We run sliding-head lathes that groove and part off small steel bar parts. We need an indexable grooving tool holder, complete with its replaceable insert, for the lathes' gang plates.

1. **Fit.** The plate takes a 16 × 16 mm square shank to ISO 5610. The cutting edge sits 16 mm above the base, within 0.1 mm, and 125 mm from the rear end, within 0.3 mm. The plate grips the shank from 35 mm behind the edge rearward.
2. **Headroom.** Nothing may rise more than 6 mm above the shank. Any raised part must end within 25 mm of the edge.
3. **Work.** Cut grooves 1.5 mm wide, within 0.1 mm, with corner radii of 0.25 mm at most. Part bars of up to 16 mm to the centre.
4. **Guide bush.** It is on the left, seen from behind the tool. The edge may stand at most 0.3 mm beyond the shank on that side, and nothing may stand further out.
5. **Duty.** Steel at 0.1 mm a turn and up to 150 m/min.
6. **Hold.** The insert must not move under a 150 N outward pull as the tool backs out.
7. **Edge change.** In the machine, within one minute, reached from above and in front, with 30 mm free ahead of the edge. Only the insert may come loose. The new edge must repeat within 0.1 mm in the feed direction.
8. **Key.** If a key is needed, it is our size 15 six-lobe key, preset to 2.5 N m. An ordinary key can reach 3.75 N m, and that must do no lasting damage.
9. **Surroundings.** Flood coolant from the machine's own nozzles, and steel chips. Tools are wiped with oil before storage.
10. **Volume.** 5,000 tools a year. Parts that wear will also be stocked as spares and used on other shank sizes, in several times that number.

---

## What the cut asks for

A 1.5 mm cut at 0.1 mm a turn has a chip area of 0.15 mm². At about 2,700 N/mm² for steel, the main force is 0.15 × 2,700 ≈ 400 N downward. I take 160 N for the feed force, pushing the insert back. Backing out reverses that direction, and there the brief asks for 150 N of hold.

Everything that follows the edge into the groove must be narrower than 1.5 mm. Parting a 16 mm bar takes it 8 mm deep. The rest of the head must stay outside an 8 mm radius about the edge.

I measure x back from the edge, y across from the guide-bush side and z up from the base.

## Holding an insert from inside a 1.5 mm groove

With 120° V flanks above and below and friction of 0.15, a 150 N hold needs 150 × cos 30° / (2 × 0.15) = 433 N of grip.

| Option | At the brief's limits | Result |
|---|---|---|
| Sprung jaws, no screw | The 433 N acts all the time, so the insert goes in and out against 150 N. That is too much for fingers and needs a special lever | Rejected |
| Separate clamp finger under a screw | A 1.2 mm finger has 0.15 mm to each groove wall, so it needs a guide with less side play than that. It is also one more piece to lose | Rejected |
| Finger in one piece with the body, bent down by a screw | The body guides the finger, and slackening the screw frees the insert | Chosen |

Blade and finger are both 1.2 mm thick. Beside them the head is hollowed to a 9 mm radius about the edge, or 8.5 mm at the blade's root fillet. A 16 mm bar therefore clears by at least 0.5 mm.

## Insert: two edges and a V seat

A single-ended insert wastes its rear. A double-ended one only needs its idle edge kept out of the groove. At 13.8 mm long, that edge stays well behind the 8 mm cut.

A flat seat would resist side force by friction alone. I use 120° V grooves, 0.8 mm wide, top and bottom. A ridge on the blade and another under the finger bear on their flanks.

- The lower ridge supports the insert almost from its front. The main force overhangs it by about 0.5 mm, so the lift at the finger is only about 400 × 0.5 / 9 = 22 N.
- The upper ridge grips over about 3 mm, between 8 and 11 mm behind the edge. That is close to the finger's root, and a lead-in ahead of it guides the insert.
- The stop bears on the idle end's flank, below the idle edge. The pocket leaves 1 mm free behind that edge.

The seat falls 3° to the rear. The insert's 4° rake becomes 7°, and its 8° front flank keeps 5° of clearance.

## A hinge that is twisted as well as bent

The screw cannot stand over a 1.2 mm finger. The pocket's throat reaches 3.6 mm from the flush side and the screw's clearance hole has a 2.25 mm radius, so the axis must lie beyond 5.9 mm. I put it at 8.6 mm, which leaves 2.75 mm of wall. The screw is then 8 mm to the side of the finger and twists the clamp as it closes it.

A 1.2 mm slot separates clamp and body and ends in a 2 mm round hole. The steel above the hole is the hinge. An even 2 mm leaf would be weak where the screw twists it. I tilt the slot 8° and skew it 20°, so the leaf grows from 2 mm on the flush side to 4.2 mm on the far side. There it carries (4.2 / 2)² ≈ 4.4 times the bending moment per millimetre of width at the same stress.

The slot's hole ends 30.5 mm behind the edge, ahead of the plate's grip at 35 mm. The least height under it is 9.7 mm. Taking that height across the whole width, the cut bends the body to 400 × 29.4 / (15.95 × 9.7² / 6) ≈ 47 MPa.

The finger is made 0.08 mm open. The insert ends its travel before the slot can close.

## Limiting the screw's pull

An M4 screw with a 50° conical seat takes 1.14 N mm of torque per newton of pull, at friction of 0.12 in thread and seat. So 2.5 N m gives 2,500 / 1.14 ≈ 2.2 kN. A 90° seat would give about 3.0 kN from the same key and load the thin finger more. The steeper cone limits the pull.

The thread's core is about 3.14 mm in diameter, so the tension is 2,200 / 7.75 ≈ 285 MPa. The lead angle is 3.6°, which locks itself. The head's cone is crowned so that it can rock as the clamp swings.

The hinge takes part of the pull. I estimate 0.83 kN on the insert, or 0.54 kN with a dry screw; both are to be tested.

The screw leans 23° forward, so the key comes from above and in front. Its thread is tapped through the base and engages about 4.3 mm.

## Materials and processes

| Piece | Material | Process | What it asks of the shape |
|---|---|---|---|
| Holder | Tool steel H13, 52 HRC, blackened | Mill from bar, harden, grind the shank, cut the slot by wire, sink the ridges, blacken | Cutter radii in inside corners; a slot that is straight along the wire |
| Insert | Tungsten carbide, PVD coated | Press, sinter, grind, hone, coat | No undercut in the pressing direction; 0.1 mm of stock on the flanks |
| Clamp screw | 42CrMo4, class 12.9, blackened | Cold head, roll the thread, harden, blacken | A floor under the socket; thread ending short of the head |

42CrMo4 at 44 HRC would be easier to machine for the holder, but it yields at about 1,270 MPa. I estimate local peaks of up to 1,450 MPa at 3.75 N m with friction of 0.10. H13 yields at about 1,500 MPa.

The slot is cut after hardening, so the clamp stays rigid during milling and heat treatment. The ridges come last, located from the ground shank, because the clamp can spring when the slot is cut.

At 5,000 holders a year, milling needs no forming die. Insert and screw are also spares for other sizes, which justifies pressing and heading tools. There are no catalogue parts.

## Putting it together

1. Deburr and wash the holder.
2. Slide the insert in from the front to its stop.
3. Put anti-seize paste on the screw's thread and head, and start it through the clamp.
4. Tighten to 2.5 N m.
5. Check edge height, side offset and length.

To change the edge, slacken the screw one turn, pull the insert out, turn it end for end and push it home.

## Check against the brief

| Need | Verdict |
|---|---|
| 1. Shank | Met: 15.90 to 16.00 mm |
| 1. Edge height | Met: 16 mm, within about 0.07 mm |
| 1. Length | Met: 125 mm, within about 0.18 mm |
| 1. Grip from 35 mm | Met: the slot ends at 30.5 mm |
| 2. Headroom | Met: the screw head is highest, 4.6 mm above the shank; the raised part ends at 19.5 mm |
| 3. Groove | Width met: edge 1.5 ± 0.05 mm. Corners to be tested: 0.2 mm nominal, only 0.05 mm under the limit |
| 3. 16 mm bar to centre | Met: 0.5 mm clearance at the tightest place |
| 4. Guide-bush side | Met: the edges stand out 0.15 mm, and nothing stands further |
| 5. Duty | To be tested |
| 6. 150 N hold | To be tested: estimated 290 N, or 190 N with a dry screw |
| 7. One-minute change | To be tested |
| 7. Access and loose parts | Loose parts met: the screw stays in its thread. Access to be tested with the shop's key: the insert needs 15 mm ahead, but a straight key longer than about 100 mm leans past the 30 mm |
| 7. Edge repeats within 0.1 mm | Met: 0.05 mm across the insert's tolerance |
| 8. Key | Met: size 15 socket, 2.5 N m |
| 8. 3.75 N m without damage | Not met on an empty pocket: the clamp can bend for good. With an insert in place, to be tested: the estimated peak is close to yield, and a screw with less friction pulls harder still. About 3% more pull reaches yield, so before the test the hinge must be made stronger, or the stop described below must relieve it here too |
| 9. Coolant, chips and storage | To be tested: blackening protects only while it is oiled, and chips may pack the open slot or the screw's socket |
| 10. Volume | Not costed: milling is chosen for 5,000 holders, pressing and heading for the larger run of spares |

I accept these weak spots:

- Grip varies with screw friction.
- The hollow suits small bars. On a 40 mm bar the groove depth falls to about 2 mm.

One I do not accept: tightening on an empty pocket can bend the clamp for good, above all when the screw's friction is low, and even with an insert in place 3.75 N m leaves it almost no margin. Before release the clamp must be given a stop that halts it before the hinge yields, yet leaves the insert its full grip. Whether the clamp's short travel has room for both is still to be checked, with the loosest insert and pocket the tolerances allow. The model does not have this stop yet.

design.py (build123d, millimetres) builds the pieces and their assembly, and ends with product, the parts list, where each made piece names the folder of its shop programs. Its other words: bodies: what moves as one, the first standing still; joints: a tree, each at 0 in the pose drawn; after: joints that move first; holds_by: the pair that keeps a setting, or hand, or load; stops: copies that meet at the end of a range; order: each copy with the way it comes from, and how far; show: about six seconds of the product at work; stands: false if it is held, hung or bolted down; mounted: what a wall, door or bench holds; comes_out: pulls right out; part_of: the larger machine; limbs: a latch, tab or flap that bends as part of its piece; carries: the load of its use; yearly: how many are made in a year; spec: the ratings, loads, sizes and flows of such a product; turn: leaves its place by turning; tolerances: datums, sizes and fits that matter, by piece.

FILE: design.py
"""Indexable grooving and parting tool holder with a screw clamp and a double-ended insert."""
from math import ceil, cos, degrees, radians, sin, sqrt, tan

from build123d import *

# Holder: x runs back from the cutting edge, y across from the flush side, z up from the base
length = 125
shank = 16  # square section to ISO 5610, with the edge at its height
shank_band = 0.05  # plus or minus; ISO 5610 allows undersize only (h13)
square = shank - shank_band
head_length, head_height = 19.5, 19.8  # the head ends in a 45 degree ramp
crown_front, slope_angle = 12.9, 23  # the slope carries the screw
blade, blade_setback = 1.2, 0.7  # the finger is as thick as the blade
toe_length, toe_angle = 7.5, 30
finger_tip, finger_top, finger_angle = 5.4, 10, 30
relief_radius, root_radius = 9, 0.5  # room about the cutting edge to part a 16 mm bar
corner_x, corner_angle = 9.6, 33  # the far front corner is cut away from here
slot_width, leaf = 1.2, 2  # the leaf over the slot's round end is the clamp's hinge
hinge_x, hinge_hole = 23.5, 2
hinge_fall, hinge_skew = 8, 20  # the leaf grows thicker and longer toward the far side, where the screw twists it down
slot_bend, slot_mouth = 8.7, 6.5  # ahead of its bend the slot rises, so that its mouth lies level across the head

# Insert: its origin is the middle of the working edge
insert_length, edge_width, corner_radius = 13.8, 1.5, 0.2
insert_top, insert_bottom = 0.9, -4.1
front_clearance = 8  # 5 degrees are left in the tilted seat
rake_angle, side_clearance, back_taper, neck_length = 4, 1.5, 2, 3
flank_stock = 0.1  # for grinding the flanks and the V grooves
rake_length, ramp_end = 1.3, 4.8
breaker = (1.7, 0.6)  # top of the wall that curls the chip
vee_width, vee_slope = 0.8, 30

# Pocket, measured from the insert's origin
seat_tilt = 3
pocket_front, pocket_end, pocket_floor, pocket_radius = 10.8, 14.8, -5.6, 1
pocket_depth, seat_radius, seat_length = 2, 0.5, 13
stop_top = -2.3  # the stop ends well below the idle edge
ridge_flat = 0.2  # the ridges bear on their flanks
throat_radius = 1.6  # a round throat, open to the slot, spreads the stress at the finger's root
lead_start, lead_end = 7.2, 8.2  # the finger's ridge leads in here, and so grips near its root

# The clamp is drawn shut. It is cut where it stands open, and the screw bends it onto the insert
finger_play = 0.08  # the finger's ridge is cut this much higher
seat_offset = 0.08  # the screw's seat is cut this far behind the thread, so that closing brings the two in line

# Clamp screw
screw_x, screw_proud = 11.4, 0.3
screw_head, rim_radius = 6, 0.3
socket_outer, socket_inner, flute_radius, lobe_radius = 3.35, 2.4, 0.6, 0.2  # six-lobe socket 15 to ISO 10664 for the 15IP form
socket_mouth, socket_lead = 3.5, 0.3
socket_depth = 1.9
head_cone = 25  # a 50 degree seat; its friction locks the screw and limits its pull to what the thin finger bears
bearing_circle, bearing_depth, crown = 5.5, 2, 12  # the head's cone is crowned, so that it rocks in its seat as the clamp swings
thread, pitch, screw_length, thread_length = 4, 0.7, 19, 13.5  # M4 to ISO 261
recess, clearance_hole, clearance_depth = 6.2, 4.5, 14  # deep, for a long free length of screw
tap_drill, drill_point = 3.3, 140  # drilled and tapped through the base


def tangent(angle):
    return tan(radians(angle))


def on_slope(x):
    return head_height - (crown_front - x) * tangent(slope_angle)


def on_stop(z):
    return insert_length + z * tangent(front_clearance)


def on_vee(y):
    """Height of a V flank over the insert's middle, y from its point."""
    return (insert_top - insert_bottom) / 2 + (abs(y) - vee_width / 2) * tangent(vee_slope)


def on_cone(diameter):
    return cone_tip + diameter / 2 / tangent(head_cone)


def point_length(diameter):
    return diameter / 2 / tangent(drill_point / 2)


def at_seat(x, y, z):
    return list((seat * Pos(x, y, z)).position)


def ray(x, z, angle):
    return Axis((x, 0, z), (cos(radians(angle)), 0, sin(radians(angle))))


def crossing(a, b):
    point = a.intersect(b)
    return point.X, point.Z


seat = Location((0, blade / 2, shank), (0, seat_tilt, 0))
screw_seat = Location((screw_x, (blade + shank) / 2, on_slope(screw_x)), (0, -slope_angle, 0))
seat_middle = (insert_top + insert_bottom) / 2
screw_blank = thread - 0.65 * pitch
cone_tip = screw_proud - bearing_depth - bearing_circle / 2 / tangent(head_cone)  # point of the screw's seat, from the slope
hole_length = on_slope(screw_x) / cos(radians(slope_angle)) + thread / 2 * tangent(slope_angle)
slot_top = square - leaf
hinge = Pos(hinge_x, 0, slot_top) * Rot(X=-hinge_fall) * Rot(Z=-hinge_skew)

# Side outline of the holder; the blade's front is square to the seat
blade_front = Axis(seat * Pos(blade_setback, -blade / 2, 0))
toe = crossing(blade_front, ray(toe_length, 0, -toe_angle))
nose = crossing(blade_front, ray(finger_top, head_height, finger_angle))
ramp_top = head_length - (head_height - square)
outline = [(length, 0), (length, square), (head_length, square), (ramp_top, head_height), (finger_top, head_height), nose, toe, (toe_length, 0)]

# Rear of the pocket from the side: x, z and corner radius
pocket_top = seat_middle + on_vee(blade / 2)
pocket = [(pocket_front, pocket_floor, pocket_radius), (on_stop(pocket_floor), pocket_floor, pocket_radius), (on_stop(stop_top), stop_top, 0),
          (pocket_end, stop_top, 0), (pocket_end, pocket_top, pocket_radius), (pocket_front, pocket_top, pocket_radius)]

# Seat from the front: y, z over its middle and corner radius
seat_back, throat_back = pocket_depth - blade / 2, blade / 2 + throat_radius * (1 + sin(radians(vee_slope)))
ridge = [(y, on_vee(y), 0) for y in (-blade, -ridge_flat / 2, ridge_flat / 2)]
seat_lower = [(y, -z, 0) for y, z, _ in ridge] + [(seat_back, -on_vee(seat_back), seat_radius), (seat_back, stop_top - seat_middle, 0)]
seat_upper = [(throat_back, stop_top - seat_middle, 0), (throat_back, on_vee(throat_back), throat_radius), *ridge[::-1]]

# Slot, seen along the hinge: x from the hinge, z from the slot's top
bend = (slot_bend - hinge_x) * cos(radians(hinge_skew))
slot_roof = [(0, 0), (bend, 0), (bend - slot_mouth, slot_mouth * tangent(hinge_fall) / sin(radians(hinge_skew)))]
slot = slot_roof + [(x, z - slot_width) for x, z in slot_roof[::-1]]

# Lead-in from the side: x, z
lead_in = [(lead_end, seat_middle + on_vee(ridge_flat / 2)), (lead_start, pocket_top), (finger_tip - 1, pocket_top)]


def rounded(corners):
    """A polygon through (u, v, radius)."""
    with BuildSketch() as shape:
        Polygon(*[corner[:2] for corner in corners], align=None)
        for u, v, radius in corners:
            if radius:
                fillet(shape.vertices().sort_by_distance((u, v))[0], radius)
    return shape.sketch


def work_relief():
    """What is cut from the head beside the blade: the hollow for the bar, and the screw's slope."""
    bottom = shank - relief_radius
    with BuildPart() as relief:
        with BuildSketch(Plane.XZ.offset(-blade)):
            with BuildLine():
                CenterArc((0, shank), relief_radius, -90, 90)
                Polyline((relief_radius, shank), (relief_radius, on_slope(relief_radius)), (head_length, on_slope(head_length)),
                         (head_length, 2 * shank), (-shank, 2 * shank), (-shank, bottom), (0, bottom))
            make_face()
        extrude(amount=-shank)
        fillet(relief.edges().group_by(Axis.Y)[0], root_radius)
    return relief.part


def make_holder():
    relief, rear = work_relief(), rounded(pocket)
    section = rounded(seat_lower + seat_upper)
    with BuildPart() as holder:
        with BuildSketch(Plane.XZ):
            Polygon(*outline, align=None)
        extrude(amount=-square)
        add(relief, mode=Mode.SUBTRACT)
        split(bisect_by=Plane((corner_x, square, 0), z_dir=(1, -tangent(corner_angle), 0)))

        # Blunt tip of the finger
        with BuildSketch(Plane.XZ), Locations((finger_tip, slot_top)):
            Rectangle(shank, shank, align=(Align.MAX, Align.MIN))
        extrude(amount=-shank, mode=Mode.SUBTRACT)

        # Seat, with a ridge on the blade and one under the finger
        with BuildSketch(Plane(seat * Pos(0, 0, seat_middle) * Plane.YZ.location)):
            add(section)
        extrude(amount=seat_length, mode=Mode.SUBTRACT)

        # Rear of the pocket: the stop, with a relief below it and another round the idle edge; lead-in at the front
        with BuildSketch(Plane(seat * Pos(0, -blade / 2, 0) * Plane.XZ.location)):
            add(rear)
            Polygon(*lead_in, (finger_tip, 0), align=None)
        extrude(amount=-pocket_depth, mode=Mode.SUBTRACT)

        # Slot; the steel above its round end is the clamp's hinge
        with BuildSketch(Plane(hinge * Plane.XZ.location)):
            Polygon(*slot, align=None)
            Circle(hinge_hole / 2, align=(Align.CENTER, Align.MAX))
        extrude(amount=2 * shank, both=True, mode=Mode.SUBTRACT)

        # Screw hole, square to the slope: recess and seat in the clamp, thread low in the body
        with BuildSketch(Plane(screw_seat * Plane.XZ.location)):
            Polygon((0, 1), (recess / 2, 1), (recess / 2, on_cone(recess)), (clearance_hole / 2, on_cone(clearance_hole)),
                    (clearance_hole / 2, -clearance_depth), (thread / 2, -clearance_depth - point_length(clearance_hole - thread)),
                    (thread / 2, -hole_length - pitch), (0, -hole_length - pitch), align=None)
        revolve(axis=Axis(screw_seat), mode=Mode.SUBTRACT)
    return holder.part


def insert_blank(vee_stock=0):
    """The insert with stock on all its flanks; as it is pressed, the grooves have stock too."""
    end = [(-insert_bottom * tangent(front_clearance) - flank_stock, insert_bottom), (-flank_stock, flank_stock * tangent(rake_angle)),
           (rake_length, -rake_length * tangent(rake_angle)), breaker, (ramp_end, insert_top)]
    with BuildPart() as blank:
        # Flank, rake face, chip breaker and ramp at each end
        with BuildSketch(Plane.XZ):
            Polygon(*[(insert_length - x, z) for x, z in end], *end[::-1], align=None)
        extrude(amount=edge_width / 2 + flank_stock, both=True)

        # V grooves, top and bottom
        with BuildSketch(Plane.YZ), Locations((0, seat_middle)), PolarLocations(0, 2):
            Polygon(*[(y, on_vee(y) + vee_stock) for y in (-vee_width, 0, vee_width)], align=None)
        extrude(amount=insert_length, mode=Mode.SUBTRACT)
    return blank.part


def insert_plan(z):
    """The insert's outline at height z: it narrows downward, and from each edge back to the neck."""
    front, half = -z * tangent(front_clearance), edge_width / 2 + z * tangent(side_clearance)
    end = [(x, half - x * tangent(back_taper), radius) for x, radius in ((front, corner_radius), (neck_length, 0))]
    side = end + [(insert_length - x, y, radius) for x, y, radius in end[::-1]]
    return Pos(0, 0, z) * rounded([(x, -y, radius) for x, y, radius in side] + side[::-1])


def make_insert():
    blank, plans = insert_blank(), [insert_plan(z) for z in (insert_bottom - 1, insert_top + 1)]
    with BuildPart() as insert:
        add(blank)
        loft(plans, ruled=True, mode=Mode.INTERSECT)
    return insert.part


def socket():
    with BuildSketch() as lobes:
        Circle(socket_outer / 2)
        with PolarLocations(socket_inner / 2 + flute_radius, 6):
            Circle(flute_radius, mode=Mode.SUBTRACT)
        fillet(lobes.vertices().filter_by(lambda corner: Vector(corner).length > socket_inner / 2 + lobe_radius), lobe_radius)
    return lobes.sketch


def on_crown(r):
    """Point of the head's underside at radius r; the crown touches the seat on the bearing circle."""
    inward = r - bearing_circle / 2 + crown * cos(radians(head_cone))
    return r, crown * sin(radians(head_cone)) - sqrt(crown ** 2 - inward ** 2) - bearing_depth


def make_clamp_screw():
    """The origin is the middle of the head's top."""
    lobes = socket()
    neck, start, point = screw_blank / 2, thread_length - screw_length, pitch / 2
    with BuildPart() as screw:
        with BuildSketch(Plane.XZ) as profile:
            with BuildLine():
                Polyline(on_crown(screw_head / 2), (screw_head / 2, 0), (socket_mouth / 2, 0), (socket_mouth / 2 - 2 * socket_lead, -socket_lead),
                         (0, -socket_lead), (0, -screw_length), (thread / 2 - point, -screw_length), (thread / 2, point - screw_length),
                         (thread / 2, start - point), (neck, start), on_crown(neck))
                ThreePointArc(on_crown(neck), on_crown(bearing_circle / 2), on_crown(screw_head / 2))
            make_face()
            fillet(profile.vertices().sort_by_distance((screw_head / 2, 0))[0], rim_radius)
        revolve(axis=Axis.Z)
        with BuildSketch():
            add(lobes)
        extrude(amount=-socket_depth, mode=Mode.SUBTRACT)
    return screw.part


if __name__ == "__main__":
    assembly = Compound(children=[
        Location() * make_holder(),  # Holder-1
        seat * make_insert(),  # Insert-1
        screw_seat * Pos(0, 0, screw_proud) * make_clamp_screw(),  # Clamp screw-1
    ])

screw_axis = list(Plane(screw_seat).z_dir)
seat_axis = list(-Plane(seat).x_dir)
ridge_y = (ridge_flat + vee_width) / 4  # middle of the flanks that bear
cutting_force, feed_force = 400, 160  # newtons, in steel at 0.1 mm a turn
# To index: slacken the screw, so that the finger springs open; pull the insert out and turn it end for end
slack, withdraw = {"screw": 360, "clamp": round(degrees(finger_play / (hinge_x - lead_end)), 2)}, 15
product = {
    "name": "Indexable grooving tool holder",
    "yearly": 5000,
    "pieces": {
        "Holder": {"folder": "holder", "material": "tool steel H13", "finish": "blackened steel",
                   "threads": [{"male": False, "d": thread, "pitch": pitch, "from": list((screw_seat * Pos(0, 0, -clearance_depth)).position),
                                "to": list((screw_seat * Pos(0, 0, -hole_length + thread * tangent(slope_angle))).position)}]},
        "Insert": {"folder": "insert", "material": "tungsten carbide", "finish": "#d2bc3c pvd"},
        "Clamp screw": {"folder": "clamp_screw", "material": "alloy steel 42CrMo4", "finish": "blackened steel",
                        "threads": [{"male": True, "d": thread, "pitch": pitch, "from": [0, 0, -screw_length], "to": [0, 0, thread_length - screw_length]}]},
    },
    "bodies": {"holder": ["Holder-1"], "insert": ["Insert-1"], "screw": ["Clamp screw-1"]},
    "joints": [
        {"name": "screw", "type": "screw", "on": "holder", "moves": "screw", "at": list(screw_seat.position), "axis": screw_axis,
         "pitch": pitch, "range": [0, ceil(screw_length / pitch) * 360], "comes_out": True},
        # Only the slide is guided: the insert is turned in the hand, once it is out
        {"name": "insert", "type": "turn-slide", "on": "holder", "moves": "insert", "at": at_seat(insert_length / 2, 0, 0), "axis": seat_axis,
         "about": list(Plane(seat).z_dir), "range": {"slide": [0, withdraw], "turn": [0, 180]}, "comes_out": True,
         "after": {**slack, "insert.slide": withdraw}, "holds_by": ["Holder-1", "Insert-1"]},
    ],
    # The clamp bends and twists along its leaf; it springs open as far as slack, and further only if it is pushed.
    "limbs": [{"name": "clamp", "of": "Holder-1", "box": [[0, -1, slot_top - slot_width / 2], [hinge_x, shank + 1, head_height + 1]],
               "at": list((hinge * Pos(Z=leaf / 2)).position), "axis": list(Plane(hinge).y_dir), "range": [0, 0.5], "after": {"screw": slack["screw"]}}],
    "stops": [{"joint": "insert.slide", "at": 0, "between": ["Insert-1", "Holder-1"]}],
    "order": [{"put": ["Holder-1"]}, {"put": ["Insert-1"], "from": seat_axis, "travel": withdraw}, {"put": ["Clamp screw-1"], "from": screw_axis, "travel": screw_length + 2}],
    "show": [{"move": slack, "seconds": 1.2}, {"move": {"insert.slide": withdraw}, "seconds": 1.2}, {"move": {"insert.turn": 180}, "seconds": 1.2},
             {"move": {"insert.slide": 0}, "seconds": 1.2}, {"move": {"screw": 0, "clamp": 0}, "seconds": 1.2}],
    "stands": False, "mounted": ["Holder-1"], "part_of": "lathe",
    "tolerances": {
        # The finger's ridge is gauged standing open by finger_play; the insert then enters with 0.03 to 0.13 of play
        "Holder": {"general": "ISO 2768-mK", "datums": [[length / 2, shank / 2, 0], [length / 2, 0, shank / 2], [length, shank / 2, shank / 2]],
                   "features": [{"at": [length / 2, square, shank / 2], "place": shank_band, "ra": 0.8},
                                {"at": [length / 2, shank / 2, square], "place": shank_band, "ra": 0.8},
                                *[{"at": at_seat(relief_radius, ridge_y, seat_middle + way * on_vee(ridge_y)), "place": 0.02} for way in (-1, 1)],
                                {"at": at_seat(on_stop(stop_top - 1), 0, stop_top - 1), "place": 0.15}]},
        "Insert": {"general": "ISO 2768-fH",
                   "datums": [[insert_length / 2, ridge_y, seat_middle - on_vee(ridge_y)], [on_stop(stop_top - 1), 0, stop_top - 1]],
                   "features": [{"at": [insert_length / 2, ridge_y, seat_middle + on_vee(ridge_y)], "place": 0.01},
                                {"at": [tangent(front_clearance), 0, -1], "place": 0.025}]},
    },
    "carries": [{"on": ["Insert-1"], "newtons": cutting_force}],
    "spec": {"size": [length, square + (edge_width - blade) / 2, None], "grams": 240,
             "mates": [["Holder-1", "ISO 5610 square shank 16 x 16"]],
             "loads": [{"on": "Insert-1", "newtons": cutting_force, "way": [0, 0, -1], "at": list(seat.position)},
                       {"on": "Insert-1", "newtons": feed_force, "way": [1, 0, 0], "at": list(seat.position)},
                       {"joint": "screw", "newton_metres": 2.5}]},
}
